**Background**

Teaching, quality-control and small research laboratories heat and stir liquids in beakers and flasks for hours, often unattended. They need a bench-top magnetic hotplate stirrer: a heated flat plate that also turns a loose coated bar in the vessel. We plan to sell 20,000 a year.

**Goals**

- A flat heated surface of at least 130 x 130 mm with no raised edge, so that a 1,000 ml beaker, 105 mm across, can be slid on and off.
- Plate temperature adjustable up to at least 340 °C, from a 230 V supply.
- Stirring from 250 to 1,300 rpm with a 40 mm bar in a litre of water.
- Heat and speed are set, started and stopped separately, and set and actual values can be read at the unit.
- If the temperature control fails, something independent of it stops the heating, which stays off until the mains is switched off.

**Constraints**

- Vessel load up to 100 N, set down within 5 mm of the plate's middle.
- At most 360 mm long, 200 mm wide and 120 mm high, without cord and rod; at most 2.5 kg.
- Continuous duty in rooms from 5 to 40 °C.
- IP21. Vessels boil over, and the spill must not reach the electrical parts. The cold unit is wiped with mild detergent or 70% ethanol.
- Electrical safety to IEC 61010-1, with at most 0.1 ohm from the plate to the earth pin.
- It must accept a standard cord with an IEC 60320 C13 connector, a PT1000 probe with a 12 mm round two-pin screw plug, and a 12 mm stand rod with an M10 foot.
- Factory cost at most €45, tooling excluded.

# The design

**What the plate loses, and what it carries**

I start with the heat. A plate about 152 mm square on top, with a short skirt, has some 0.035 m² of hot outside. At 340 °C in a 25 °C room, a white surface sheds about 6.8 kW/m² by radiation and 2.8 by convection, so 0.035 x 9,600 = 340 W. At 380 °C it is about 420 W. A 500 W heater covers that and the loss downward, so I size the parts for 380 °C. The control is capped at 340 °C all the same, to spare the deck in hot rooms. The resistance must be 230² / 500 = 106 ohm.

The vessel's 100 N goes into four posts. Set down 5 mm off centre, it puts about 28 N on the nearest one. That is little. The hard part is that the posts join a 380 °C plate to a housing I want to mould cheaply.

**Where the console goes**

Controls in the front wall under the plate would give a shorter unit, but the display would sit beside the hot deck, where boil-overs run down. The 360 mm length allows a console in front instead. The middle of the display is then 67 mm ahead of the skirt. The panel slopes at 25°, and a channel between console and deck, 16.5 mm below the deck, leads spills out to the sides.

**Turning the bar through a hot plate**

Stator coils would avoid moving parts. A samarium-cobalt disc 5 mm thick is worth about 1.0 T / µ0 x 5 mm = 4,000 ampere-turns. A coil with 10 x 15 mm of copper would need 27 A/mm² to match it, which rules it out for continuous duty beside a heater. So a small brushless motor turns two 25 x 5 mm magnets. Neodymium is cheaper, but the magnets run 3.5 mm under the insulated tray; samarium-cobalt is rated to 300 °C.

Every millimetre between magnet and bar costs torque, so the heater stack is kept thin and the magnet faces lie 23 mm below the work surface. No thick piece above them may be magnetic, or the rotor would cog: the sheets are 304 stainless and the springs nickel alloy 718. Two 5 mm steel plies close the flux below the magnets.

The motor takes 2.4 W and gives about 11 mN m at 1,500 rpm, which is 1.7 W out. I estimate 5 mN m for eddy currents in the plates and 4 for a 40 mm bar in water.

**Plate and heater**

A glass-ceramic top resists chemicals well, but 500 W over 144 x 144 mm is 24 kW/m², and 4 mm of it would drop about 64 K. Aluminium drops about 1 K. The plate is die-cast A380, 4 mm thick, with a 2.5 mm skirt and a white ceramic coat. The skirt flares by 12°, which also releases it from the die. After the 5 mm edge radius, 144 x 144 mm stays flat.

The heater is a track of iron-chromium-aluminium foil, 0.05 mm thick and 1.35 mm wide, between mica sheets. About 5.1 m of it at 1.4 ohm mm²/m gives 105 ohm. It leaves the middle of the plate bare, to even out the temperature.

The foil must stay pressed to the plate or it burns out. A rigid clamp would go slack as the fibre pad behind the heater settles. Eight disc springs, each squeezed by 0.45 mm, hold about 240 N apiece through a 2 mm pressure plate. Their washers seat on the plate's cast bosses, so the bosses set the squeeze and not the fitter's torque.

Two platinum sensors screw into bosses inside the heated field. One serves the control. The other has its own circuit, which drops a relay in series with the triac and latches.

**Keeping the deck cool**

The cost aim decides the housing's material. PPS would bear the heat with ease but costs far more, so I take flame-retardant PBT with 30% glass and hold its hottest places under 130 °C. Below the heater come 8 mm of fibre board in a bright drawn tray, an air gap, a bright vented shield and a second air gap.

The posts are M4 stainless studs in steatite spacers. Each spacer has a 7 mm neck that lets little heat down and a 15 mm hub that leads it past the plastic to a 30 mm black washer under the deck. The hot plate moves each post outward by 73.5 mm x 22e-6 x 355 = 0.57 mm. The hubs therefore slide in radial slots with 1 mm to spare each way, held down by wave washers of 35 N. A fifth stud carries the earth, and its spacer floats 0.5 mm clear of the deck.

**Water**

The skirt drips 80 mm from the middle, outside a rim at 72 mm on the deck. What gets past leaves by four gaps in the rim. Every opening in the deck has a collar at least as high as the rim.

**Making 20,000 a year**

That volume pays for moulds and press tools. Housing, cover, knobs and magnet carrier are injection moulded, the housing with 2.5 mm walls, 1.5° of draft, and slides for its sides and rear ports. Shield, pressure plate, bracket, yokes, track and terminals are stamped. Steatite pieces are pressed and fired, fibre boards routed, and mica, overlay and window cut on steel-rule dies. The brass M10 insert is turned and heat-set, and stands 0.2 mm proud so that the rod's nut bears on brass.

I buy the motor, magnets, springs, sensors, inlet, switch, probe socket, display and two push encoders. The encoders are rated at 5 N and 10 N mm, with 20 clicks a turn: one each for heat and speed, and a press starts or stops.

**Order of assembly**

The hotplate is built face down: studs, heater, pad, pressure plate, springs, then pad, tray, sensors, shield and spacers. The housing receives its insert, rear fittings and control board. The hotplate is set on the deck and its lock nuts run down until the washers seat. Then come the earth lug, the motor with its rotor, the power board and the leads. The cover closes the bottom; window, overlay and knobs go on last.

**Check against the brief**

- Surface: met, 144 x 144 mm flat, no rim.
- 340 °C: met by the heat sum, with 500 W against 340 W and the loss downward; to be confirmed on the first units.
- Stirring: the range is 200 to 1,500 rpm. A 40 mm bar needs about 9 of 11 mN m; to be tested. A 50 mm bar will probably slip above about 1,200 rpm. I accept that, since more torque needs bigger magnets and a bigger motor.
- Separate controls: met. Readings: met if the processor shows heat and speed in turn, since the display's eight digits hold one actual and one set value at a time.
- Independent cut-out: provided, but set too high, and to be tested with each fault. It should trip near 403 °C at its sensor, and the hottest spot may be 20 K above that. At 403 °C the top and skirt alone shed about 480 W, so with the loss downward 500 W may never get there. A failed control could then hold the plate just below the trip, with the deck's collars past 130 °C in a hot room. The 340 °C cap leaves room for a lower trip, so before release it must be set near 365 °C, where top and skirt shed about 390 W. That alone isn't enough: a plate held at 365 °C in a 40 °C room would still bring the collars to about 131 to 135 °C, by the proportion I use for hot rooms below. So the spacers must also pass less heat to the deck, or the housing must be moulded in PPS.
- 100 N: to be tested, for creep of the hot aluminium. In the spacers' necks the vessel adds only 28 N / 22.6 mm² = 1.2 MPa to the nuts' clamping.
- Size: met, 324 x 180 x 105 mm. Mass: met, 2.0 kg.
- Rooms to 40 °C: to be tested, at the 340 °C asked for. At 380 °C in a 25 °C room I estimate 124 to 129 °C at the deck's collars, against 130 °C for the plastic, and a 40 °C room adds about 11 K, which makes 135 to 140 °C. Turning the heat down in hot rooms can't be left to the user of an unattended unit, so its control is capped at 340 °C, in any room, until the measured collars allow more. At 340 °C in a 40 °C room the same proportion gives 124 to 128 °C, which is too close to call. The collars must be measured first.
- IP21, spills, wiping, IEC 61010-1 and 0.1 ohm: to be tested. The console's side walls are closed, since even a 6 mm hole there would be open to water, not far from where the channel drains.
- Cord, probe and rod: met, with a C14 inlet, a 12 mm two-pin socket and an M10 thread.
- €45: not costed; parts, moulding and assembly must be priced at 20,000 a year before the moulds are ordered. The PBT housing, stamped sheet and standard encoders serve it; the samarium-cobalt magnets work against it.

design.py (build123d, millimetres) builds the pieces and their assembly, and ends with product, the parts list, where each made piece names the folder of its shop programs. Its other words: bodies: what moves as one, the first standing still; joins: how the copies of a body hold; joints: a tree, each at 0 in the pose drawn; after: joints that move first; order: each copy with the way it comes from, and how far; show: about six seconds of the product at work; along: threaded on before the wire is fixed; bends: pressed aside as the other moves; carries: the load of its use; yearly: how many are made in a year; spec: the ratings, loads, sizes and flows of such a product; turn: leaves its place by turning; harnesses: wires and cables with their ends, holds and runs, cut to length. Part 1 of 2:

FILE: design.py
"""Digital magnetic hotplate stirrer: 230 V, 500 W, 340 C, 200 to 1,500 rpm."""
import math
from functools import cache

from build123d import *


UP = (Align.CENTER, Align.CENTER, Align.MIN)
DOWN = (Align.CENTER, Align.CENTER, Align.MAX)
FLIP = Rot(0, 180, 0)

# Housing; x = y = 0 is the middle of the work plate
WALL, DRAFT = 2.5, 1.5
BLEND_R, ROOT_R = WALL / 2, 0.7  # where walls meet, and at the foot of the deck, the rim and the collars
BASE, LEDGE, DECK = 8, 45.5, 62  # heights above the bench
HALF_W, NOSE, BOW, BACK, CORNER_R = 90, -199.5, 6.5, 108, 13
RIDGE_Y, RIDGE_Z, SLOPE, CHANNEL_Y, BROW_R = -119, 72, 25, -97, 55
DECK_HALF, DECK_FRONT, DECK_BACK, DECK_SLOPE = 86.5, -94.5, 100, 20
RIM_HALF, RIM_R, RIM_H = 72, 33, 3.5
CHEEK_FRONT, CHEEK_KNEE, CHEEK_TIP, CHEEK_BACK, CHEEK_DEEP = -160.5, 27, (-119.5, 47), -109.5, 0.8
LUG, LUG_R, LUG_TOP = (65, 114), 9.5, LEDGE
DRAIN_W, DRAIN_PITCH = 14, 40  # gaps in both sides of the rim
RIB_YS, RIB_T, RIB_DEEP = (-170, -70, 10, 80), 1.5, 5  # they stand on the cover
PILOT, BOSS_D, SCREW_L = 2.5, 6.5, 8  # for 2.9 mm thread-forming screws
CASE_BOSSES = [(s * 72, y, z) for y, z in ((-158, 34), (78, 42)) for s in (-1, 1)]
CASE_PILOT, CASE_BOSS_D, CASE_SCREW_L = 3, 7.5, 13

# Console, in the sloping panel: x across, y up the slope, 0 at the ridge
PANEL = Plane((0, RIDGE_Y, RIDGE_Z), x_dir=(1, 0, 0), z_dir=(0, -math.sin(math.radians(SLOPE)), math.cos(math.radians(SLOPE))))
OVERLAY_HALF, OVERLAY_TOP, OVERLAY_FOOT, OVERLAY_BOW, OVERLAY_T = 66, -7.5, -80.5, 5.5, 0.25
WINDOW, WINDOW_Y, WINDOW_LAP, PANE_T = (57, 24.5), -31, 5, 1
LAMPS, LAMP_HOLE = [(-44.5, -20), (-44.5, -39.5)], 3.4
PANE_LEFT, PANE_RIGHT = LAMPS[0][0] - LAMP_HOLE / 2 - WINDOW_LAP, WINDOW[0] / 2 + WINDOW_LAP  # the pane seals the lamp holes too
PANE, PANE_X = (PANE_RIGHT - PANE_LEFT, WINDOW[1] + 2 * WINDOW_LAP), (PANE_LEFT + PANE_RIGHT) / 2
KNOBS, BUSH_HOLE, NUT_CLEAR = [(-23, -65), (23, -65)], 7.5, 14
KNOB_D, KNOB_TOP_D, KNOB_SIDE, KNOB_DOME, KNOB_WALL, KNOB_GAP, KNOB_GROOVES = 25.5, 24, 8.2, 5.5, 2, 1.5, 30
KNOB_BORE, KNOB_HUB_D, KNOB_SLIT = 5.7, 8, 1  # four fingers spring onto the teeth of the 6 mm knurled shaft

# Rear wall, seen from behind
PORT_Z, PORT_WALL, PORT_FIELD, PORT_FIELD_X = 26.5, 2, (112, 33), 12
INLET_X, SWITCH_X, SOCKET_X = 47, 4, -30
INLET_CUT, SWITCH_CUT, SOCKET_D, SOCKET_FLATS = (32, 27.5), (22, 19.4), 12, 11
REAR = Plane((0, BACK - (PORT_Z - BASE) * math.tan(math.radians(DRAFT)) - WALL + PORT_WALL, PORT_Z), x_dir=(-1, 0, 0),
             z_dir=(0, math.cos(math.radians(DRAFT)), math.sin(math.radians(DRAFT))))
INSERT_D, INSERT_L, INSERT_PROUD, ROD_THREAD = 13, 17, 0.2, 10  # M10 foot of a 12 mm stand rod, whose nut bears on the brass
INSERT_FLANGE, INSERT_PILOT, INSERT_GROOVE, INSERT_GROOVE_Z, INSERT_MOUTH = (15.5, 1.5), (12.6, 2.5), (12, 2), 8, 11  # across, long
INSERT_HOLE = INSERT_D - 0.04  # the diamond knurl rises 0.2 a side over INSERT_D, and is drawn plain
LUG_CORE_R, LUG_CORE_H = 7, LUG_TOP - INSERT_L - BASE  # open right through

# Bottom cover and feet
COVER_GAP, TOWER_D, TOWER_WALL, VENT, VENT_PITCH, VENT_FIELDS = 0.3, 12, 2, (26, 2.5), 7, ((-120, 5), (5, 7))
FEET, FOOT_D, FOOT_STEM = [(s * 76, y) for y in (-179, 94) for s in (-1, 1)], 17, 6

# Work plate and the stack under it
TOP, SKIRT_H, PLATE_W, PLATE_R, SKIRT_FLARE, PLATE_EDGE_R = 105, 18.5, 160, 19, 12, 5
PLATE_T, SKIRT_T, PLATE_BOSS_D = 4, 2.5, 9
POST = 52
POSTS = [(sx * POST, sy * POST) for sx in (-1, 1) for sy in (-1, 1)]
EARTH, CLAMP_SCREWS, SENSORS, TERMINAL = (0, POST), [(0, -POST), (-24, 0), (24, 0)], [(44, 0), (42, 15)], (-58, 0)
STUDS = [*POSTS, EARTH]
CLAMPS = [*STUDS, *CLAMP_SCREWS]  # at each a disc spring presses the heater to the plate with 240 N; it isn't magnetic, so the rotor runs under it freely
PLATE_BOSSES = [*CLAMPS, *SENSORS]
M4, M4_CORE, M4_CLEAR, TAP_DEPTH, DRILL_DEPTH, NUT_T, LOCK_NUT_T = 4, 3.3, 4.5, 8, 9.1, 3.2, 4.2
WASHER_D, WASHER_T, SPRING_WASHER_T, LUG_T = 16, 1.2, 0.8, 0.8
FENDER_D = 30  # wide and black, these washers shed the posts' heat under the deck
STUD_L, EARTH_STUD_L, STUD_GRIP, STUD_HOLE, CLAMP_SCREW_L = 48, 52, 6, 5.2, 8
DISC_D, DISC_BORE, DISC_T, DISC_FREE, DISC_FITTED = 20, 10.2, 0.5, 1.15, 0.7  # the washer seats on the boss and so sets the spring
WAVE_D, WAVE_BORE, WAVE_T, WAVE_FITTED = 22, 15.2, 0.25, 0.9  # 1.6 when free; the washer seats on the spacer and so sets it
MICA_W, MICA_R, TOP_MICA_T, LOW_MICA_T, BOSS_CLEAR = 136, 10, 0.5, 1, 11.5
FOIL_T, TRACK_W, TRACK_PITCH, TRACK_LANES, TRACK_REACH, TRACK_SPLIT, TRACK_PAD_D = 0.05, 1.35, 2, 64, 63, 6, 6  # 105 ohm when hot
TRACK_ISLANDS = [*[(p, 10.2) for p in PLATE_BOSSES], (TERMINAL, 16), ((0, 0), 24)]  # place, radius; the bare middle evens out the plate's heat
HEATER_PAD_T, PRESSURE_T, PAD_T, SHEET_T = 3, 2, 8, 0.6
SPACER_D, SPACER_HUB_D, SPACER_FLANGE = 7, 15, (22, 1.5)  # the slim neck lets little heat down, and the stout hub leads it past the collar
POST_SLOT = (SPACER_HUB_D + 2, SPACER_HUB_D + 0.6)  # the hot plate grows 0.6 along each slot
BEAD_L = NUT_T  # beads hold the tray off the hot posts; on the earth stud two nuts bond it
TRAY_W, TRAY_R, TRAY_H, TRAY_EDGE_R = 145, 16, 11, 3.6
SHIELD_W, SHIELD_R, FLAP_W, FLAP_L, FLAP_R, FLAP_ANGLE, BEND_R = 148, 14, 118, 8, 7, 50, 1
SHIELD_EDGE_R = 0.25  # a hand can reach this edge
SHIELD_VENT_D, SHIELD_VENT_OFF, SHIELD_VENT_ROWS = 12, 28, (44, 60)  # air rises through them, and cools the shield and the studs
SHIELD_VENTS = [p for s in (-1, 1) for t in (-1, 1) for row in SHIELD_VENT_ROWS for p in ((s * SHIELD_VENT_OFF, t * row), (t * row, s * SHIELD_VENT_OFF))]
PIN_W, PIN_T, PIN_L, PIN_FOOT, PIN_PITCH, FOOT_HOLE = 4.8, 0.8, 52, 6, 10, 8  # it ends as a 4.8 x 0.8 push-on tab
BUSH_L, BUSH_HEAD, BUSH_NECK, BUSH_SLOT, BUSH_PLAY = 32, (26, 11), (20, 11), (5.4, 1.4), 0.2
SENSOR_L, SENSOR_D, SENSOR_HOLE = 50, 5.5, 8.5  # the sensor's plug passes the hole
WELL_D, WELL_H, POST_H, COLLAR_H = 66, 12, 4, 7  # no collar is lower than the rim
GATE_POST, GATE_POST_D = (0, -WELL_D / 2 - 2.2), 4  # on the front of the well, it leads the melt from the sprue down to the deck
CEILING = TOP - PLATE_T
TRACK_Z = CEILING - TOP_MICA_T - FOIL_T
LOW_MICA_Z = TRACK_Z - LOW_MICA_T
PRESSURE_Z = LOW_MICA_Z - HEATER_PAD_T - PRESSURE_T
BOSS_END = PRESSURE_Z - DISC_FITTED
TRAY_FLOOR = BOSS_END - WASHER_T - NUT_T - BEAD_L
TRAY_Z = TRAY_FLOOR - SHEET_T
SHIELD_Z = TRAY_Z - BEAD_L - NUT_T - SHEET_T
UNDER_DECK = DECK - WALL
SPACER_END = UNDER_DECK - WAVE_FITTED
FOOT_Y = (PIN_PITCH - PIN_T + PIN_FOOT) / 2  # the middle of a terminal pin's foot
TRACK_PADS = [(TERMINAL[0], s * FOOT_Y) for s in (-1, 1)]


def hole(at, length, width=None, turn=90):
    return at, length, width or length, turn


STACK_HOLES = [*[hole(p, STUD_HOLE) for p in STUDS], *[hole(p, SENSOR_HOLE) for p in SENSORS], hole(TERMINAL, *[v + 1 for v in BUSH_NECK])]
SHIELD_HOLES = [*STACK_HOLES, *[hole(p, SHIELD_VENT_D) for p in SHIELD_VENTS], hole((0, 0), WELL_D + 6)]  # drips fall outside the rotor's well
BUSH_WINDOW = hole(TERMINAL, *[v + 1.5 for v in BUSH_HEAD])
COLLARS = [(hole((0, 0), WELL_D), WELL_H), *[(hole((x, y), *POST_SLOT, math.copysign(45, x * y)), POST_H) for x, y in POSTS],
           (hole(EARTH, SPACER_FLANGE[0] - 1), POST_H - 0.5), *[(hole(p, SENSOR_HOLE), POST_H) for p in SENSORS],
           (hole(TERMINAL, *[v + 4 for v in BUSH_NECK]), COLLAR_H)]  # on the deck: opening, height

# Stirring drive
MOTOR_D, MOTOR_L, MOTOR_Z, MOTOR_PCD, MOTOR_SPIGOT, MOTOR_SHAFT, MOTOR_FLAT, MOTOR_SHAFT_L = 36, 22, 50, 24, 12, 4, 3.5, 15
DRIVE = Pos(0, 0, MOTOR_Z) * Rot(0, 0, -30)  # the bracket passes between the sensors, the terminals and the mains side of the board
BRACKET_L, BRACKET_W, BRACKET_T, BRACKET_LIP, BRACKET_SCREWS = 102, 32, 1.2, 6, [(-41, 0), (41, 0)]
TIE_SLOT, TIE_SLOTS = (7, 2), [(-47, 0), (28, 7)]
MAGNET_D, MAGNET_T, MAGNET_SPAN, YOKE_T, CARRIER_WALL, CARRIER_PLAY, HUB_D, HUB_L = 25, 5, 32, 5, 2, 0.15, 8.5, 9
YOKE_PLIES = 2  # together they carry the magnets' flux past the peg
YOKE_H = YOKE_PLIES * YOKE_T
YOKE_SEAT = 0.6  # it lifts the yoke clear of the pocket's rounded corner
PEG_D = MAGNET_SPAN - MAGNET_D - 2 * CARRIER_PLAY  # it keeps the magnets apart
CARRIER_Z = MOTOR_Z + MOTOR_SHAFT_L
BOND_GAP = 0.15  # of the carrier on the flatted shaft

# Boards and what stands on them
BOARD_T, BOARD_HOLE = 1.6, 3.2
CONTROL_SIZE, CONTROL_Y, CONTROL_SCREWS = (120, 68), -44, [(s * 55, y) for y in (-15, -65) for s in (-1, 1)]
CONTROL_HOLE, CONTROL_PILOT, CONTROL_PILOT_L, CONTROL_BOSS, CONTROL_SCREW_L = 2.7, 1.8, 5.5, (7, 4.3), 6.5  # for 2.2 mm thread-forming screws
POWER_SIZE, POWER_Y, POWER_Z, POWER_SCREWS = (136, 62), -56, 47, [(sx * 63, sy * 26) for sx in (-1, 1) for sy in (-1, 1)]
SINK_AT, SINK_SIZE, SINK_T = (33.5, 14), (12.7, 26.2, 10.2), 0.6  # it straddles the triac, on the pad of its tab
ENCODER_H, ENCODER_SHAFT, ENCODER_SHAFT_L, ENCODER_PUSH = 6.5, 6, 15, 0.5
ENCODER_ROOM, ENCODER_ROOF, ENCODER_FLOOR = 10.2, -0.8, -5.5  # the square room in its body
DOME_D, DOME_T, DOME_RISE, DOME_PRELOAD, DOME_WELL_D, PLUNGER_D = 10, 0.09, 0.3, 0.03, 9.5, 2  # the dome snaps through, and returns the shaft
DETENTS, WHEEL_D, WHEEL_H, NOTCH_DEEP = 20, 8, 3.5, 0.25  # the notches run along the shaft, so that it can be pushed
LEAF_L, LEAF_W, LEAF_T, LEAF_NOSE_R, LEAF_Y = 11, 3, 0.2, 0.8, 4.45  # the detent spring, and where its back bears
WHEEL_Z = ENCODER_ROOF - WHEEL_H
KNURL_D, KNURL_L = 5.75, 7  # 18 teeth from 5.5 to 6 across, drawn at their mean
ENCODER_PINS, ENCODER_LUGS = [(-2.5, -7.5), (0, -7.5), (2.5, -7.5), (-2.5, 7), (2.5, 7)], [(-5.6, 0), (5.6, 0)]
LCD_SIZE, LCD_T, LCD_PITCH, LCD_PINS, LCD_PAD, LCD_PAD_T, LCD_PAD_X = (62, 30), 2.8, 2.54, 20, (10, 26), 3, 25
LCD_ROW = [((i - (LCD_PINS - 1) / 2) * LCD_PITCH, LCD_SIZE[1] / 2 + 1.3) for i in range(LCD_PINS)]
LED_PITCH, LED_SINK = 2.54, 6.8
CONTROL_SINK = WALL + ENCODER_H
LCD_SINK = CONTROL_SINK - LCD_PAD_T - LCD_T


def on_panel(x, y, z):
    return PANEL.location * Pos(x, y, z)


def openings(holes, grow=0):
    """Round and oblong holes as one sketch."""
    with BuildSketch() as sketch:
        for at, length, width, turn in holes:
            with Locations(at):
                if length > width:
                    SlotOverall(length + 2 * grow, width + 2 * grow, rotation=turn)
                else:
                    Circle(width / 2 + grow)
    return sketch.sketch


def plan(inset):
    """The housing's outline at its lower edge."""
    x, front = HALF_W - inset, NOSE + inset
    with BuildSketch() as outline:
        with BuildLine():
            Polyline((x, front + BOW), (x, BACK - inset), (-x, BACK - inset), (-x, front + BOW))
            ThreePointArc((-x, front + BOW), (0, front), (x, front + BOW))
        make_face()
        fillet(outline.vertices(), CORNER_R - inset)
    return outline.sketch


@cache
def form(inset):
    """Console, channel and deck as one solid: the outside, or the room that lies inset within it."""
    with BuildPart() as deck:
        with BuildSketch(Plane.XY.offset(LEDGE - inset)) as foot:
            with Locations((0, (DECK_FRONT + DECK_BACK) / 2)):
                shrink = inset * math.tan(math.radians(45 - DECK_SLOPE / 2))
                Rectangle(2 * (DECK_HALF - shrink), DECK_BACK - DECK_FRONT - 2 * shrink)
            fillet(foot.vertices().group_by(Axis.Y)[-1], 16 - shrink)
            fillet(foot.vertices().group_by(Axis.Y)[0], 10 - shrink)
        extrude(amount=DECK - LEDGE, taper=DECK_SLOPE)
        fillet(deck.edges().group_by(Axis.Z)[-1], 3.5 - inset)
    with BuildPart() as body:
        with BuildSketch(Plane.XY.offset(BASE)):
            add(plan(inset))
        extrude(amount=RIDGE_Z, taper=DRAFT)
        split(bisect_by=PANEL.offset(-inset), keep=Keep.BOTTOM)
        slope = body.faces().sort_by(Axis(PANEL.origin, PANEL.z_dir))[-1]
        fillet(slope.edges().sort_by(Axis.Z)[:-1], 4 - inset)
        with BuildSketch(Plane.YZ):  # the brow behind the console, and the ledge
            with BuildLine():
                RadiusArc((RIDGE_Y, RIDGE_Z), (CHANNEL_Y, LEDGE), BROW_R)
                Polyline((CHANNEL_Y, LEDGE), (2 * BACK, LEDGE), (2 * BACK, TOP), (RIDGE_Y - 20, TOP), (RIDGE_Y - 20, RIDGE_Z + 12), (RIDGE_Y, RIDGE_Z))
            make_face()
            if inset:
                offset(amount=inset, kind=Kind.INTERSECTION)
        extrude(amount=2 * HALF_W, both=True, mode=Mode.SUBTRACT)
        fillet(body.edges().sort_by_distance((0, CHANNEL_Y, LEDGE))[0], BLEND_R)
        brow, channel, ledge = (body.faces().sort_by_distance(p)[0] for p in ((0, CHANNEL_Y - 5, DECK - 5), (0, CHANNEL_Y, LEDGE), (0, 0, LEDGE)))
        edges = brow.edges() + channel.edges() + ledge.edges()
        fillet([e for e in edges if edges.count(e) == 1], BLEND_R)
        add(deck.part)
        if not inset:
            fillet(body.faces().sort_by_distance((0, BACK - 2 * WALL, LEDGE))[0].inner_wires()[0].edges(), ROOT_R)
    return body.part


def overlay_outline(grow=0):
    x, foot = OVERLAY_HALF + grow, OVERLAY_FOOT - grow
    with BuildSketch() as outline:
        with BuildLine():
            Polyline((x, foot + OVERLAY_BOW), (x, OVERLAY_TOP + grow), (-x, OVERLAY_TOP + grow), (-x, foot + OVERLAY_BOW))
            ThreePointArc((-x, foot + OVERLAY_BOW), (0, foot), (x, foot + OVERLAY_BOW))
        make_face()
        fillet(outline.vertices().group_by(Axis.Y)[0], 12 + grow)
        fillet(outline.vertices().group_by(Axis.Y)[-1], 7 + grow)
    return outline.sketch


def boss(outside, pilot, length):
    """A drafted screw boss that rises from its free end at z = 0, cored down to the wall."""
    with BuildPart() as post:
        Cone(outside / 2, outside / 2 + length / 60, length, align=UP)
        Cone(pilot / 2, pilot / 2 - length / 110, length, align=UP, mode=Mode.SUBTRACT)
    return post.part


def socket_section(play=0):
    """The probe socket's thread, with the two flats that keep it from turning."""
    with BuildSketch() as section:
        Circle((SOCKET_D + play) / 2)
        Rectangle(SOCKET_FLATS + play, 2 * SOCKET_D, mode=Mode.INTERSECT)
    return section.sketch


@cache
def cheek():
    """The shallow field in the console's right side."""
    with BuildPart() as field:
        with BuildSketch(Plane.YZ.offset(HALF_W - 2 * WALL)):
            with BuildLine():
                Polyline((CHEEK_BACK, CHEEK_KNEE - 8), (CHEEK_BACK, BASE), (CHEEK_FRONT, BASE), (CHEEK_FRONT, CHEEK_KNEE - 2))
                TangentArc((CHEEK_FRONT, CHEEK_KNEE - 2), (CHEEK_FRONT + 3.5, CHEEK_KNEE + 3.5), tangent=(0, 1))
                RadiusArc((CHEEK_FRONT + 3.5, CHEEK_KNEE + 3.5), CHEEK_TIP, 250)
                TangentArc((CHEEK_BACK, CHEEK_KNEE - 8), CHEEK_TIP, tangent=(0, 1))
            make_face()
        extrude(amount=4 * WALL, dir=(1, 0, 0))
        split(bisect_by=Plane((HALF_W - CHEEK_DEEP, 0, BASE), z_dir=(1, 0, math.tan(math.radians(DRAFT)))))
    return field.part


@cache
def housing_moulding():
    """The housing before its slanted pilot holes are drilled."""
    with BuildPart() as inside:
        for p in CONTROL_SCREWS:
            x, y, z = on_panel(*p, -CONTROL_SINK).position
            with BuildSketch(Plane.XY.offset(z - WALL)), Locations((x, y - 1.2)):
                SlotOverall(*CONTROL_BOSS, rotation=90)
            extrude(amount=15, taper=-0.6)
        split(bisect_by=PANEL.offset(-CONTROL_SINK))
        with Locations(*[(x, y, z) for x, y, z in CASE_BOSSES]):
            add(boss(CASE_BOSS_D, CASE_PILOT, 30))
        with Locations(*[Pos(x, y + POWER_Y, POWER_Z) for x, y in POWER_SCREWS], *[DRIVE * Pos(*p, BRACKET_T) for p in BRACKET_SCREWS]):
            add(boss(BOSS_D, PILOT, 20))
        with BuildSketch(Plane.XY.offset(BASE + WALL)):
            with Locations(*[(s * (HALF_W - WALL), y) for s in (-1, 1) for y in RIB_YS]):
                Rectangle(2 * RIB_DEEP, RIB_T - 0.5)
        extrude(amount=DECK - BASE, taper=-0.5)
        add(form(WALL / 2), mode=Mode.INTERSECT)
    with BuildPart() as housing:
        add(form(0))
        with Locations((*LUG, BASE)):  # lug for the stand rod
            Cone(LUG_R + 0.7, LUG_R, LUG_TOP - BASE, align=UP)
        add(form(WALL), mode=Mode.SUBTRACT)
        add(inside.part)
        with Locations((*LUG, LUG_TOP)):
            Cylinder(INSERT_HOLE / 2, INSERT_L, align=DOWN, mode=Mode.SUBTRACT)
            Cylinder(INSERT_FLANGE[0] / 2 + 0.15, INSERT_FLANGE[1] - INSERT_PROUD, align=DOWN, mode=Mode.SUBTRACT)
        with Locations((*LUG, BASE)):
            Cone(LUG_CORE_R, LUG_CORE_R - 0.2, LUG_CORE_H, align=UP, mode=Mode.SUBTRACT)

        with BuildSketch(Plane.XY.offset(DECK)):  # the rim turns spills away
            RectangleRounded(2 * RIM_HALF, 2 * RIM_HALF, RIM_R)
        extrude(amount=RIM_H, taper=5)
        with BuildSketch(Plane.XY.offset(DECK + RIM_H)):
            RectangleRounded(2 * RIM_HALF - 4, 2 * RIM_HALF - 4, RIM_R - 2)
        extrude(amount=-RIM_H, taper=5, mode=Mode.SUBTRACT)
        with Locations((*GATE_POST, DECK)):
            Cone(GATE_POST_D / 2 + 0.3, GATE_POST_D / 2, WELL_H, align=UP)
        for opening, high in COLLARS:
            for grow, taper, mode in ((2.4, 1.5, Mode.ADD), (high / 50, 0.7, Mode.SUBTRACT)):
                with BuildSketch(Plane.XY.offset(UNDER_DECK)):
                    add(openings([opening], grow))
                extrude(amount=WALL + high, taper=taper, mode=mode)
        fillet([e for e in housing.edges().filter_by_position(Axis.Z, DECK - 0.01, DECK + 0.01) if e.is_interior], ROOT_R)
        with BuildSketch(Plane.XY.offset(DECK + RIM_H)), GridLocations(2 * RIM_HALF, DRAIN_PITCH, 2, 2):
            Rectangle(8, DRAIN_W)
        extrude(amount=-RIM_H, taper=5, mode=Mode.SUBTRACT)

        with BuildSketch(PANEL):
            add(overlay_outline(0.3))
        extrude(amount=OVERLAY_T / PANEL.z_dir.Z, dir=(0, 0, -1), mode=Mode.SUBTRACT)
        for x, (wide, high), deep in ((PANE_X, PANE, OVERLAY_T + PANE_T), (0, WINDOW, WALL)):  # the pane's seat and the opening in it
            drift = deep * math.tan(math.radians(SLOPE))  # their sides run along the mould's pull
            with BuildSketch(PANEL), Locations((x, WINDOW_Y + drift / 2)):
                RectangleRounded(wide + 0.8, high + 0.8 + drift, 1)
            extrude(amount=math.hypot(deep, drift), dir=(0, 0, -1), mode=Mode.SUBTRACT)
        for places, d in ((LAMPS, LAMP_HOLE + 1.6), (KNOBS, BUSH_HOLE)):
            with Locations(*[on_panel(*p, -(WALL + OVERLAY_T) / 2).position for p in places]):
                Cylinder(d / 2, 4 * WALL, mode=Mode.SUBTRACT)

        add([cheek(), cheek().mirror(Plane.YZ)], mode=Mode.SUBTRACT)
        with BuildSketch(REAR):
            with Locations((PORT_FIELD_X, 0)):
                RectangleRounded(*PORT_FIELD, 3)
        extrude(amount=WALL, dir=(0, 1, 0), mode=Mode.SUBTRACT)
        with BuildSketch(REAR):
            with Locations((INLET_X, 0)):
                RectangleRounded(*INLET_CUT, 1.5)
            with Locations((SWITCH_X, 0)):
                Rectangle(*SWITCH_CUT)
            with Locations((SOCKET_X, 0)):
                add(socket_section(0.2))
        extrude(amount=WALL, dir=(0, -1, 0), mode=Mode.SUBTRACT)
    return housing.part


def make_housing():
    with BuildPart() as housing:
        add(housing_moulding())
        with Locations(*[on_panel(*p, -CONTROL_SINK) * FLIP for p in CONTROL_SCREWS]):
            Cylinder(CONTROL_PILOT / 2, CONTROL_PILOT_L, align=DOWN, mode=Mode.SUBTRACT)
            with Locations((0, 0, -CONTROL_PILOT_L)):
                Cone(0, CONTROL_PILOT / 2, 0.3 * CONTROL_PILOT, align=DOWN, mode=Mode.SUBTRACT)
    return housing.part


def make_bottom_cover():
    with BuildPart() as cover:
        with BuildSketch(Plane.XY.offset(BASE)):
            add(plan(WALL + COVER_GAP))
        extrude(amount=WALL, taper=DRAFT)
        for x, y, z in CASE_BOSSES:
            with Locations((x, y, BASE)):
                flare = (z - BASE) * math.tan(math.radians(DRAFT))
                Cone(TOWER_D / 2 + flare, TOWER_D / 2, z - BASE, align=UP)
                fillet(cover.edges(Select.LAST).filter_by_position(Axis.Z, BASE + WALL - 0.1, BASE + WALL + 0.1).filter_by(GeomType.CIRCLE), 0.8)
                Cone(TOWER_D / 2 - TOWER_WALL + flare, TOWER_D / 2 - TOWER_WALL, z - BASE - WALL, align=UP, mode=Mode.SUBTRACT)
                Cylinder(1.95, z - BASE, align=UP, mode=Mode.SUBTRACT)
        with BuildSketch(Plane.XY.offset(BASE + WALL)):  # ribs that tie the towers together
            (x, front, _), back = CASE_BOSSES[1], CASE_BOSSES[-1][1]
            with Locations((0, front), (0, back)):
                Rectangle(2 * x - TOWER_D, RIB_T)
            with Locations((-x, (front + back) / 2), (x, (front + back) / 2)):
                Rectangle(RIB_T, back - front - TOWER_D)
        extrude(amount=2)
        with BuildSketch(Plane.XY.offset(BASE)):
            with Locations(*FEET):
                Circle(FOOT_STEM / 2)
            for y, rows in VENT_FIELDS:
                with Locations((0, y)), GridLocations(VENT[0] + 10, VENT_PITCH, 2, rows):
                    SlotOverall(*VENT)
        extrude(amount=WALL, mode=Mode.SUBTRACT)
    return cover.part


def make_foot():
    r, stem = FOOT_D / 2, FOOT_STEM / 2
    with BuildPart() as foot:
        with BuildSketch(Plane.XZ) as half:
            Polygon((2.5, 0), (r - 0.5, 0), (r, BASE), (stem, BASE), (stem, BASE + WALL), (stem + 0.7, BASE + WALL), (stem + 0.7, BASE + WALL + 0.6),
                    (stem - 1, BASE + WALL + 3), (0, BASE + WALL + 3), (0, BASE - 2), (2, BASE - 2), align=None)
            fillet(half.vertices().sort_by_distance((r, 0))[0], 2)
        revolve(axis=Axis.Z)
    return foot.part


def make_rod_insert():
    with BuildPart() as insert:
        (flange, flange_t), (pilot, pilot_l), (groove, groove_w), r = INSERT_FLANGE, INSERT_PILOT, INSERT_GROOVE, INSERT_D / 2
        with BuildSketch(Plane.XZ) as half:
            Polygon((0, 0), (0, -INSERT_L), (pilot / 2, -INSERT_L), (pilot / 2, pilot_l - INSERT_L), (r, pilot_l + 0.5 - INSERT_L), (r, -flange_t),
                    (flange / 2, -flange_t), (flange / 2, 0), align=None)
            chamfer(half.vertices().sort_by_distance((pilot / 2, -INSERT_L))[0], 0.5)
            with Locations((r, -INSERT_GROOVE_Z)):
                Rectangle(INSERT_D - groove, groove_w, mode=Mode.SUBTRACT)
        revolve(axis=Axis.Z)
        CounterSinkHole(ROD_THREAD / 2, INSERT_MOUTH / 2, counter_sink_angle=90)
    return insert.part


def make_overlay():
    with BuildPart() as overlay:
        with BuildSketch():
            add(overlay_outline())
            with Locations((0, WINDOW_Y)):
                RectangleRounded(*WINDOW, 0.6, mode=Mode.SUBTRACT)
            with Locations(*LAMPS):
                Circle(LAMP_HOLE / 2, mode=Mode.SUBTRACT)
            with Locations(*KNOBS):
                Circle(NUT_CLEAR / 2, mode=Mode.SUBTRACT)
        extrude(amount=OVERLAY_T)
    return overlay.part


def make_window():
    with BuildPart() as window:
        with BuildSketch():
            RectangleRounded(*PANE, 2)
        extrude(amount=PANE_T)
    return window.part


def d_section(d, flat):
    with BuildSketch() as section:
        Circle(d / 2)
        split(bisect_by=Plane.XZ.offset(d / 2 - flat))
    return section.sketch


def make_knob():
    r, top, seat = KNOB_D / 2, KNOB_TOP_D / 2, ENCODER_SHAFT_L - WALL - KNOB_GAP
    with BuildPart() as knob:
        with BuildSketch(Plane.XZ):
            with BuildLine():
                Polyline((top - 0.6, KNOB_SIDE), (top, KNOB_SIDE - 0.6), (r, 0), (r - KNOB_WALL, 0), (top - KNOB_WALL, KNOB_SIDE - 1.5))
                TangentArc((0, KNOB_SIDE + KNOB_DOME), (top - 0.6, KNOB_SIDE), tangent=(1, 0))
                TangentArc((0, KNOB_SIDE + KNOB_DOME - KNOB_WALL), (top - KNOB_WALL, KNOB_SIDE - 1.5), tangent=(1, 0))
                Line((0, KNOB_SIDE + KNOB_DOME), (0, KNOB_SIDE + KNOB_DOME - KNOB_WALL))
            make_face()
        revolve(axis=Axis.Z)
        with PolarLocations(r + 0.25, KNOB_GROOVES):
            with Locations(Rot(0, -math.degrees(math.atan((r - top) / KNOB_SIDE)), 0) * Pos(0, 0, -1)):
                Cone(0.75, 0.9, KNOB_SIDE + 2, align=UP, mode=Mode.SUBTRACT)
        with Locations((0, 0, seat - KNURL_L + 0.5)):  # hub
            Cone(KNOB_HUB_D / 2, KNOB_HUB_D / 2 + 0.2, KNURL_L + 0.8, align=UP)
        with BuildSketch(Plane.XY.offset(seat - KNURL_L + 0.5)), PolarLocations(0, 2, angular_range=180):
            Rectangle(KNOB_HUB_D + 1, KNOB_SLIT)
        extrude(amount=KNURL_L - 0.8, taper=1, mode=Mode.SUBTRACT)
        with Locations((0, 0, seat)):
            Cylinder(KNOB_BORE / 2, KNURL_L, align=DOWN, mode=Mode.SUBTRACT)
    return knob.part


def plate_casting():
    """The work plate before it is drilled; z = 0 is the work surface."""
    with BuildPart() as hollow:
        with BuildSketch(Plane.XY.offset(-SKIRT_H)):
            RectangleRounded(PLATE_W - 2 * SKIRT_T, PLATE_W - 2 * SKIRT_T, PLATE_R - SKIRT_T)
        extrude(amount=SKIRT_H - PLATE_T, taper=SKIRT_FLARE)
        fillet(hollow.edges().group_by(Axis.Z)[-1], 2.5)
    with BuildPart() as plate:
        with BuildSketch(Plane.XY.offset(-SKIRT_H)):
            RectangleRounded(PLATE_W, PLATE_W, PLATE_R)
        extrude(amount=SKIRT_H, taper=SKIRT_FLARE)
        fillet(plate.edges().group_by(Axis.Z)[-1], PLATE_EDGE_R)
        add(hollow.part, mode=Mode.SUBTRACT)
        with Locations(*[(x, y, -PLATE_T) for x, y in PLATE_BOSSES]):
            Cone(PLATE_BOSS_D / 2 - 0.45, PLATE_BOSS_D / 2, CEILING - BOSS_END, align=DOWN)
        fillet(plate.edges(Select.LAST).group_by(Axis.Z)[-1], 0.8)
    return plate.part


def make_work_plate():
    with BuildPart() as plate:
        add(plate_casting())
        with Locations(*[(x, y, BOSS_END - TOP) for x, y in PLATE_BOSSES]):
            Cylinder(M4 / 2, TAP_DEPTH, align=UP, mode=Mode.SUBTRACT)
            Cylinder(M4_CORE / 2, DRILL_DEPTH, align=UP, mode=Mode.SUBTRACT)
            with Locations((0, 0, DRILL_DEPTH)):
                Cone(M4_CORE / 2, 0, 0.3 * M4_CORE, align=UP, mode=Mode.SUBTRACT)
    return plate.part


def stack_sheet(thickness, *holes):
    with BuildPart() as sheet:
        with BuildSketch():
            RectangleRounded(MICA_W, MICA_W, MICA_R)
            add(openings([*[hole(p, BOSS_CLEAR) for p in PLATE_BOSSES], *holes]), mode=Mode.SUBTRACT)
        extrude(amount=thickness)
    return sheet.part


def make_top_mica():
    return stack_sheet(TOP_MICA_T)


def make_lower_mica():
    return stack_sheet(LOW_MICA_T, *[hole(p, FOOT_HOLE) for p in TRACK_PADS])


def make_heater_pad():
    return stack_sheet(HEATER_PAD_T, BUSH_WINDOW)


def make_pressure_plate():
    return stack_sheet(PRESSURE_T, BUSH_WINDOW)


def make_thermal_pad():
    return stack_sheet(PAD_T, BUSH_WINDOW, *[hole(p, DISC_D) for p in CLAMPS])


def track_turn(x, side, outer):
    """Where the two lanes beside x turn, toward the plate's edge (outer) or its middle: short of each island."""
    y = TRACK_REACH if outer else TRACK_SPLIT / 2
    x = max(-POST, min(x, POST)) if outer else x
    for (cx, cy), r in TRACK_ISLANDS:
        off = max(abs(cx - x) - TRACK_PITCH / 2, 0)
        if off < r and outer == (abs(cy) == POST):
            chord = math.sqrt(r * r - off * off)
            y = min(y, POST - chord) if outer else max(y, side * cy + chord)
    return side * round(y, 1)


def track_line():
    """The middle of the heater track: out along the front half of the plate, and back along the rear half."""
    xs = [(i - (TRACK_LANES - 1) / 2) * TRACK_PITCH for i in range(TRACK_LANES)]
    front, rear = ([pad, (xs[0], pad[1]), *[(x, track_turn(sum(pair) / 2, side, i % 2 == 0)) for i, pair in enumerate(zip(xs, xs[1:])) for x in pair]]
                   for side, pad in zip((-1, 1), TRACK_PADS))
    return front + rear[::-1]


def make_heater_track():
    with BuildPart() as track:
        with BuildSketch():
            with BuildLine():
                Polyline(track_line())
                offset(amount=TRACK_W / 2, kind=Kind.INTERSECTION)
            make_face()
            with Locations(*TRACK_PADS):
                Circle(TRACK_PAD_D / 2)
        extrude(amount=FOIL_T)
    return track.part


def make_terminal_pin():
    with BuildPart() as pin:
        with BuildSketch(Plane.XZ) as section:
            Rectangle(PIN_FOOT, PIN_L, align=Align.MIN)
            fillet(section.vertices().sort_by_distance((0, 0))[0], 2 * PIN_T)
            with Locations((PIN_T, PIN_T)):
                RectangleRounded(2 * PIN_FOOT, 2 * PIN_L, PIN_T, align=Align.MIN, mode=Mode.SUBTRACT)
        extrude(amount=PIN_W / 2, both=True)
        fillet(pin.edges().filter_by(Axis.X).group_by(Axis.Z)[-1] + pin.edges().filter_by(Axis.Z).group_by(Axis.X)[-1], PIN_T)
    return pin.part


def make_terminal_bush():
    with BuildPart() as bush:
        for size, end in ((BUSH_HEAD, LOW_MICA_Z - BUSH_PLAY), (BUSH_NECK, LOW_MICA_Z - BUSH_PLAY - BUSH_L)):
            with BuildSketch():
                SlotOverall(*size, rotation=90)
            extrude(amount=end - TRAY_FLOOR)
        chamfer(bush.edges().group_by(Axis.Z)[0] + bush.edges().group_by(Axis.Z)[-1], 0.3)
        with BuildSketch(), GridLocations(1, PIN_PITCH, 1, 2):
            RectangleRounded(*BUSH_SLOT, 0.3)
        extrude(amount=PIN_L, both=True, mode=Mode.SUBTRACT)
    return bush.part


def ring(outside, bore, length):
    with BuildPart() as tube:
        Cylinder(outside / 2, length, align=UP)
        Hole(bore / 2)
    return tube.part


def make_spacer():
    seat = DECK + POST_H - SPACER_END
    with BuildPart() as spacer:
        Cylinder(SPACER_D / 2, SHIELD_Z - SPACER_END, align=UP)
        Cylinder(SPACER_HUB_D / 2, seat, align=UP)
        with Locations((0, 0, seat)):
            Cylinder(SPACER_FLANGE[0] / 2, SPACER_FLANGE[1], align=UP)
        Hole(M4_CLEAR / 2)
    return spacer.part


def make_bead():
    return ring(SPACER_D, M4_CLEAR, BEAD_L)


def pan(inset, height):
    """The tray's outside, or the room inset within it."""
    with BuildPart() as solid:
        with BuildSketch(Plane.XY.offset(inset)):
            RectangleRounded(TRAY_W - 2 * inset, TRAY_W - 2 * inset, TRAY_R - inset)
        extrude(amount=height - inset)
        fillet(solid.edges().group_by(Axis.Z)[0], TRAY_EDGE_R - inset)
    return solid.part


def make_tray():
    with BuildPart() as tray:
        add(pan(0, TRAY_H))
        add(pan(SHEET_T, TRAY_H), mode=Mode.SUBTRACT)
        extrude(openings(STACK_HOLES), SHEET_T, mode=Mode.SUBTRACT)
    return tray.part


def make_heat_shield():
    with BuildPart() as flap:  # about the axis of its bend
        with BuildSketch(Plane.XY.offset(BEND_R)) as leaf:
            Rectangle(FLAP_L, FLAP_W, align=(Align.MIN, Align.CENTER))
            fillet(leaf.vertices().group_by(Axis.X)[-1], FLAP_R)
        extrude(amount=SHEET_T)
        fillet(flap.edges().filter_by(Plane.XY).filter_by_position(Axis.X, 0.1, FLAP_L + 1), SHIELD_EDGE_R)
        revolve(flap.faces().sort_by(Axis.X)[0], -Axis.Y, FLAP_ANGLE)
        extrude(flap.faces().filter_by(GeomType.PLANE).sort_by(Axis.X)[0], SHEET_T)
    with BuildPart() as shield:
        with BuildSketch():
            RectangleRounded(SHIELD_W, SHIELD_W, SHIELD_R)
        extrude(amount=SHEET_T)
        fillet(shield.edges().filter_by(Plane.XY), SHIELD_EDGE_R)
        extrude(openings(SHIELD_HOLES), SHEET_T, mode=Mode.SUBTRACT)
        with PolarLocations(SHIELD_W / 2, 4):
            add(Pos(0, 0, -BEND_R) * Rot(0, FLAP_ANGLE, 0) * flap.part)
    return shield.part


BRACKET_HOLES = [((0, 0), MOTOR_SPIGOT + 0.2), *[((s * MOTOR_PCD / 2, 0), 3.4) for s in (-1, 1)], *[(p, BOARD_HOLE) for p in BRACKET_SCREWS]]


def make_motor_bracket():
    with BuildPart() as bracket:
        with BuildSketch(Plane.YZ) as section:
            Rectangle(BRACKET_W, BRACKET_LIP, align=(Align.CENTER, Align.MIN))
            fillet(section.vertices().group_by(Axis.Y)[0], 2 * BRACKET_T)
            with Locations((0, BRACKET_T + BRACKET_LIP)):
                RectangleRounded(BRACKET_W - 2 * BRACKET_T, 2 * BRACKET_LIP, BRACKET_T, mode=Mode.SUBTRACT)
        extrude(amount=BRACKET_L / 2, both=True)
        for at, d in BRACKET_HOLES:
            with Locations(at):
                Hole(d / 2)
        with BuildSketch(), Locations(*TIE_SLOTS):
            SlotOverall(*TIE_SLOT, rotation=90)
        extrude(amount=BRACKET_T, mode=Mode.SUBTRACT)
    return bracket.part


def make_magnet_carrier():
    pocket, deep, floor = MAGNET_D + 2 * CARRIER_PLAY, YOKE_H + MAGNET_T - 2, Plane.XY.offset(CARRIER_WALL - YOKE_SEAT)
    with BuildPart() as carrier:
        with BuildSketch(Plane.XY.offset(CARRIER_WALL + deep)):
            SlotCenterToCenter(MAGNET_SPAN, pocket + 2 * CARRIER_WALL + 0.3)
        extrude(amount=-CARRIER_WALL - deep - YOKE_SEAT, taper=1)
        fillet(carrier.edges().group_by(Axis.Z)[0], 1.5 * CARRIER_WALL)
        with BuildSketch(floor):
            SlotCenterToCenter(MAGNET_SPAN, pocket)
        extrude(amount=deep + YOKE_SEAT, taper=-0.8, mode=Mode.SUBTRACT)
        fillet(carrier.edges(Select.LAST).group_by(Axis.Z)[0], CARRIER_WALL / 2)
        with BuildSketch(floor):
            SlotCenterToCenter(MAGNET_SPAN, pocket - 2 * CARRIER_WALL)
        extrude(amount=YOKE_SEAT, taper=60)
        with Locations((0, 0, CARRIER_WALL)):
            Cone(PEG_D / 2 + 0.05, PEG_D / 2 - 0.1, deep, align=UP)
            Cone(1.4, 1.6, deep, align=UP, mode=Mode.SUBTRACT)
        Cone(HUB_D / 2 - 0.2, HUB_D / 2, HUB_L, align=DOWN)
        fillet(carrier.edges(Select.LAST).group_by(Axis.Z)[-1], 0.8)
        with BuildSketch():
            add(d_section(MOTOR_SHAFT + BOND_GAP, MOTOR_FLAT + BOND_GAP))
        extrude(amount=-HUB_L, mode=Mode.SUBTRACT)
    return carrier.part


def make_yoke():
    with BuildPart() as yoke:
        with BuildSketch():
            SlotCenterToCenter(MAGNET_SPAN, MAGNET_D)
            Circle(PEG_D / 2 + 0.25, mode=Mode.SUBTRACT)
        extrude(amount=YOKE_T)
    return yoke.part


def make_control_board():
    with BuildPart() as board:
        with BuildSketch():
            with Locations((0, CONTROL_Y)):
                RectangleRounded(*CONTROL_SIZE, 2)
            with Locations(*CONTROL_SCREWS):
                Circle(CONTROL_HOLE / 2, mode=Mode.SUBTRACT)
            with Locations(*KNOBS):
                with Locations(*ENCODER_PINS):
                    Circle(0.5, mode=Mode.SUBTRACT)
                with Locations(*ENCODER_LUGS):
                    SlotOverall(2.8, 1.5, rotation=90, mode=Mode.SUBTRACT)
            with Locations(*[(x, y + WINDOW_Y) for x, y in LCD_ROW], *[(x + s * LED_PITCH / 2, y) for x, y in LAMPS for s in (-1, 1)]):
                Circle(0.45, mode=Mode.SUBTRACT)
        extrude(amount=BOARD_T)
    return board.part


def make_display_pad():
    with BuildPart() as pad:
        with BuildSketch():
            RectangleRounded(*LCD_PAD, 1)
        extrude(amount=LCD_PAD_T)
    return pad.part


def make_power_board():
    with BuildPart() as board:
        with BuildSketch():
            RectangleRounded(*POWER_SIZE, 2)
            with Locations(*POWER_SCREWS):
                Circle(BOARD_HOLE / 2, mode=Mode.SUBTRACT)
        extrude(amount=BOARD_T)
    return board.part


# Bought parts

def make_screw(d, length, head_d, head_h):
    with BuildPart() as screw:
        Cylinder(head_d / 2, head_h, align=UP)
        fillet(screw.edges().group_by(Axis.Z)[-1], head_h / 2)
        Cylinder(d / 2, length, align=DOWN)
        with Locations((0, 0, head_h)), PolarLocations(0, 2, angular_range=180):
            Box(d, d / 4, head_h / 2, align=DOWN, mode=Mode.SUBTRACT)
    return screw.part


def make_nut(flats, bore, height):
    with BuildPart() as nut:
        with BuildSketch():
            RegularPolygon(flats / 2, 6, major_radius=False)
            Circle(bore / 2, mode=Mode.SUBTRACT)
        extrude(amount=height)
    return nut.part


def make_rod(d, length, align=DOWN):
    with BuildPart() as rod:
        Cylinder(d / 2, length, align=align)
    return rod.part


def make_disc_spring():
    """Drawn free, so that it stands as far into its washer as it is squeezed."""
    cone = DISC_FREE - DISC_T
    with BuildPart() as disc:
        with BuildSketch(Plane.XZ):
            Polygon((DISC_D / 2, 0), (DISC_D / 2, DISC_T), (DISC_BORE / 2, DISC_FREE), (DISC_BORE / 2, cone), align=None)
        revolve(axis=Axis.Z)
    return disc.part


def make_wave_washer():
    wave, turns = (WAVE_FITTED - WAVE_T) / 2, [math.radians(a) for a in range(0, 360, 10)]
    rims = [Edge.make_spline([(d / 2 * math.cos(a), d / 2 * math.sin(a), wave + wave * math.cos(3 * a)) for a in turns], periodic=True) for d in (WAVE_BORE, WAVE_D)]
    with BuildPart() as washer:
        extrude(Face.make_surface_from_curves(*rims), amount=WAVE_T, dir=(0, 0, 1))
    return washer.part


def make_plate_sensor():
    with BuildPart() as sensor:
        Cylinder(M4 / 2, STUD_GRIP, align=DOWN)
        with Locations((0, 0, -STUD_GRIP)):  # its shoulder seats on the boss
            Cylinder(SENSOR_D / 2, SENSOR_L - STUD_GRIP - 4, align=DOWN)
        with BuildSketch(Plane.XY.offset(-SENSOR_L)):
            RegularPolygon(2.5, 6, major_radius=False)
        extrude(amount=4)
    return sensor.part


def make_heat_sink():  # for TO-263
    (long, wide, high), inside = SINK_SIZE, 6.6
    with BuildPart() as sink:
        with BuildSketch(Plane.YZ):
            Polygon((0, high / 2), (inside, high / 2), (inside, 0), (inside + SINK_T, 0), (inside + SINK_T, high - SINK_T), (wide / 2, high - SINK_T),
                    (wide / 2, high), (inside, high), (inside, high / 2 + SINK_T), (0, high / 2 + SINK_T), align=None)
            mirror(about=Plane.YZ)
        extrude(amount=long / 2, both=True)
    return sink.part


def make_motor():
    with BuildPart() as motor:
        Cylinder(MOTOR_D / 2, MOTOR_L, align=DOWN)
        chamfer(motor.edges().group_by(Axis.Z)[0], 1)
        Cylinder(MOTOR_SPIGOT / 2, 2, align=UP)
        Cylinder(MOTOR_SHAFT / 2 + 0.03, 2 * MOTOR_L - 6, mode=Mode.SUBTRACT)
        with PolarLocations(MOTOR_PCD / 2, 2):
            Cylinder(1.5, 6, align=DOWN, mode=Mode.SUBTRACT)
    return motor.part


def make_motor_shaft():
    with BuildPart() as shaft:
        with Locations((0, 0, MOTOR_SHAFT_L - HUB_L - 1)):
            Cylinder(MOTOR_SHAFT / 2, MOTOR_L + 2, align=DOWN)
        with BuildSketch(Plane.XY.offset(MOTOR_SHAFT_L)):
            add(d_section(MOTOR_SHAFT, MOTOR_FLAT))
        extrude(amount=-HUB_L - 1)
        chamfer(shaft.edges().group_by(Axis.Z)[-1], 0.4)
    return shaft.part


def make_encoder_shaft():
    with BuildPart() as shaft:
        for d, foot, top in ((PLUNGER_D, ENCODER_FLOOR + DOME_RISE + DOME_T - DOME_PRELOAD, WHEEL_Z), (5, ENCODER_ROOF, 5 + ENCODER_PUSH),
                             (ENCODER_SHAFT, 5 + ENCODER_PUSH, ENCODER_SHAFT_L - KNURL_L), (KNURL_D, ENCODER_SHAFT_L - KNURL_L, ENCODER_SHAFT_L)):
            with Locations((0, 0, foot)):
                Cylinder(d / 2, top - foot, align=UP)
        chamfer(shaft.edges().group_by(Axis.Z)[-1], 0.4)
        with BuildSketch(Plane.XY.offset(WHEEL_Z)):  # detent wheel
            Polygon(*[Vector(0, WHEEL_D / 2 - deep).rotate(Axis.Z, i * 180 / DETENTS) for i, deep in enumerate([NOTCH_DEEP, 0] * DETENTS)], align=None)
        extrude(amount=WHEEL_H)
    return shaft.part


def make_encoder_dome():
    with BuildPart() as dome:
        with BuildSketch(Plane.XZ):
            with BuildLine():
                for z in (0, DOME_T):
                    TangentArc((0, DOME_RISE + z), (DOME_D / 2, z), tangent=(1, 0))
                Line((0, DOME_RISE), (0, DOME_RISE + DOME_T))
                Line((DOME_D / 2, 0), (DOME_D / 2, DOME_T))
            make_face()
        revolve(axis=Axis.Z)
    return dome.part


def make_detent_spring():
    """Drawn free, so that its nose stands as far into the wheel's notch as it is preloaded."""
    with BuildPart() as leaf:
        with BuildSketch():
            Rectangle(LEAF_L, 2 * LEAF_T)
            Circle(LEAF_NOSE_R)
            Circle(LEAF_NOSE_R - LEAF_T, mode=Mode.SUBTRACT)
            split(bisect_by=Plane.XZ)
        extrude(amount=LEAF_W)
    return leaf.part

def make_encoder():
    with BuildPart() as body:
        Box(12, 13.2, ENCODER_H, align=DOWN)
        with Locations(*[(x, y, 2 - ENCODER_H) for x, y in ENCODER_LUGS]):
            Box(0.6, 2.1, 5, align=DOWN)
        for x, y in ENCODER_PINS:
            with Locations((x, y, 1.7 - ENCODER_H)):
                Box(0.8, 0.4, 5.2, align=DOWN)
            with Locations((x, y - math.copysign(0.8, y), 1.7 - ENCODER_H)):
                Box(0.8, 2, 0.4, align=DOWN)
        Cylinder(3.5, 5, align=UP)
        with Locations((0, 0, ENCODER_ROOF)):
            Cylinder(2.55, 8, align=UP, mode=Mode.SUBTRACT)
        with Locations((0, 0, ENCODER_FLOOR)):
            Box(ENCODER_ROOM, ENCODER_ROOM, ENCODER_ROOF - ENCODER_FLOOR, align=UP, mode=Mode.SUBTRACT)
            Cylinder(DOME_WELL_D / 2, ENCODER_PUSH + DOME_PRELOAD - DOME_RISE, align=DOWN, mode=Mode.SUBTRACT)  # its floor is the switch's contact
        with Locations((0, LEAF_Y - LEAF_T, WHEEL_Z)):  # seats for the ends of the detent spring
            Box(LEAF_L + 0.1, 2 * LEAF_T, LEAF_W + 0.1, align=UP, mode=Mode.SUBTRACT)
    return body.part


def make_display():
    with BuildPart() as glass:
        Box(*LCD_SIZE, LCD_T, align=DOWN)
        with Locations(*[(x, y, -1.2) for x, y in LCD_ROW]):
            Box(0.6, 0.3, 8, align=DOWN)
            with Locations((0, -0.75)):
                Box(0.6, 1.8, 1.6, align=DOWN)
    return glass.part


def make_display_digits():
    bars = {"a": (0, 1, 0), "b": (1, 0.5, 90), "c": (1, -0.5, 90), "d": (0, -1, 0), "e": (-1, -0.5, 90), "f": (-1, 0.5, 90), "g": (0, 0, 0)}
    lit = {"0": "abcdef", "2": "abdeg", "5": "acdfg", "6": "acdefg", "7": "abc"}
    with BuildPart() as digits:
        with BuildSketch():
            for reading, left, y, step, tall in (("0265", -23.5, 1.5, 8, 13.5), ("0570", 7, -1, 5.3, 9)):  # actual and set value
                for i, digit in enumerate(reading):
                    for u, v, turn in (bars[b] for b in lit[digit]):
                        with Locations((left + (i + 0.33 * u) * step, y + v * tall / 2)):
                            Rectangle(0.42 * tall if turn else 0.5 * step, step / 9, rotation=turn)
                with Locations((left + 2.5 * step, y - tall / 2)):
                    Rectangle(step / 9, step / 9)
        extrude(amount=0.05)
    return digits.part


def make_lamp():
    with BuildPart() as lamp:
        Cylinder(1.5, 5.2, align=UP)
        fillet(lamp.edges().group_by(Axis.Z)[-1], 1.4)
        Cylinder(1.9, 1, align=UP)
        with GridLocations(LED_PITCH, 1, 2, 1):
            Box(0.5, 0.5, CONTROL_SINK - LED_SINK + 3, align=DOWN)
    return lamp.part


INLET_TABS = {"L": (-7, 3), "N": (7, 3), "PE": (0, 7)}
SWITCH_TABS = {"L in": (0, -5.5), "N in": (0, 5.5), "L out": (7, -5.5), "N out": (7, 5.5)}


def make_mains_inlet():  # IEC 60320 C14
    with BuildPart() as inlet:
        with BuildSketch():
            RectangleRounded(31, 36, 2)
        extrude(amount=3)
        with BuildSketch():
            RectangleRounded(INLET_CUT[1] - 0.4, INLET_CUT[0] - 0.4, 2.3)
        extrude(amount=-24)
        with BuildSketch(Plane.XY.offset(3)):
            Polygon((-12.3, -3.3), (12.3, -3.3), (12.3, 8.3), (7.3, 13.3), (-7.3, 13.3), (-12.3, 8.3), align=None)
        extrude(amount=-16.5, mode=Mode.SUBTRACT)
        for pole, (x, y) in INLET_TABS.items():  # earth makes first
            with Locations((x, y, -13.5)):
                Box(2, 4, 15 if pole == "PE" else 12, align=UP)
        with Locations(*[(x, y, -24) for x, y in INLET_TABS.values()]):
            Box(0.8, 6.3, 8, align=DOWN)
        with BuildSketch(Plane.XZ):  # snaps
            Polygon((13.25, -PORT_WALL - 0.1), (14.75, -PORT_WALL - 0.1), (13.25, -PORT_WALL - 7), align=None)
            mirror(about=Plane.YZ)
        extrude(amount=4, both=True)
        with BuildSketch(Plane.XY.offset(3)), Locations((0, -10.2)):  # fuse drawer
            Rectangle(24, 8)
            Rectangle(23, 7, mode=Mode.SUBTRACT)
        extrude(amount=-1.5, mode=Mode.SUBTRACT)
    return inlet.part


def make_mains_switch():
    with BuildPart() as frame:
        Box(21, 24, 2, align=UP)
        Box(18.9, 21.7, 12.5, align=DOWN)
        with BuildSketch(Plane.XZ):  # snaps
            Polygon((9.4, -0.8), (10.15, -2.9), (9.4, -8.1), align=None)
            mirror(about=Plane.YZ)
        extrude(amount=4.8, both=True)
        with Locations((0, 0, -4.6)):
            Box(16.9, 20.3, 10, align=UP, mode=Mode.SUBTRACT)
        with Locations(Pos(0, 0, 1) * Rot(90, 0, 0)):
            Cylinder(0.65, 21.2, mode=Mode.SUBTRACT)
        with Locations(*[(x, y, -12.5) for x, y in SWITCH_TABS.values()]):
            Box(0.8, 4.8, 7.5, align=DOWN)
    return frame.part


def make_rocker():
    with BuildPart() as rocker:
        with BuildSketch(Plane.XZ):
            Circle(8.3)
            Polygon((0, 1.3), (8.3, 2.8), (8.3, -2), (-8.3, -2), (-8.3, 2.8), align=None, mode=Mode.INTERSECT)
        extrude(amount=10, both=True)
        Cylinder(0.6, 21.1, rotation=(90, 0, 0))
    return rocker.part


def make_probe_socket():  # GX12, two pins
    with BuildPart() as socket:
        with Locations((0, 0, -6.5)):
            Cylinder(SOCKET_D / 2, 6.5, align=UP)
        extrude(socket_section(), 9.5)
        Cylinder(7.5, 2, align=DOWN)
        with Locations((0, 0, 1)):
            Cylinder(4.8, 9, align=UP, mode=Mode.SUBTRACT)
        with Locations((-2.7, 0, -10), (2.7, 0, -10)):
            Cylinder(0.5, 17.5, align=UP)
    return socket.part


INLET = REAR.location * Pos(INLET_X, 0) * Rot(0, 0, 90)
SWITCH = REAR.location * Pos(SWITCH_X, 0) * Rot(0, 0, 90)
SOCKET = REAR.location * Pos(SOCKET_X, 0, -PORT_WALL)
STUD_TOP = BOSS_END + STUD_GRIP
EARTH_LUG_Z = SPACER_END - NUT_T
PINS = [Pos(TERMINAL[0], s * (PIN_PITCH - PIN_T) / 2, TRACK_Z) * Rot(0, 0, s * 90) * Rot(180, 0, 0) for s in (-1, 1)]

if __name__ == "__main__":
    foot, knob, spacer, bead, pin, display_pad = make_foot(), make_knob(), make_spacer(), make_bead(), make_terminal_pin(), make_display_pad()
    stud, nut, washer, magnet = make_rod(M4, STUD_L), make_nut(7, M4, NUT_T), ring(WASHER_D, 4.3, WASHER_T), make_rod(MAGNET_D, MAGNET_T, UP)
    yoke, fender_washer = make_yoke(), ring(FENDER_D, 4.3, WASHER_T)
    lock_nut, wave_washer, motor_washer = make_nut(7, M4, LOCK_NUT_T), make_wave_washer(), ring(6.2, 3.1, SPRING_WASHER_T)
    disc_spring, clamp_screw, panel_screw = make_disc_spring(), make_screw(M4, CLAMP_SCREW_L, 8, 3.1), make_screw(2.2, CONTROL_SCREW_L, 4.2, 1.8)
    screw, case_screw, motor_screw = make_screw(2.9, SCREW_L, 5.5, 2.4), make_screw(3.5, CASE_SCREW_L, 6.6, 2.9), make_screw(3, 6, 5.6, 2.4)
    sensor, lamp, encoder, encoder_shaft, encoder_nut = make_plate_sensor(), make_lamp(), make_encoder(), make_encoder_shaft(), make_nut(10, 7, 2)
    encoder_dome, detent_spring = make_encoder_dome(), make_detent_spring()
    assembly = Compound(children=[
        Location() * make_housing(),  # Housing-1
        Location() * make_bottom_cover(),  # Bottom cover-1
        *[Pos(p) * foot for p in FEET],  # Foot
        *[Pos(x, y, z - WALL) * FLIP * case_screw for x, y, z in CASE_BOSSES],  # Case screw
        Pos(*LUG, LUG_TOP + INSERT_PROUD) * make_rod_insert(),  # Rod insert-1
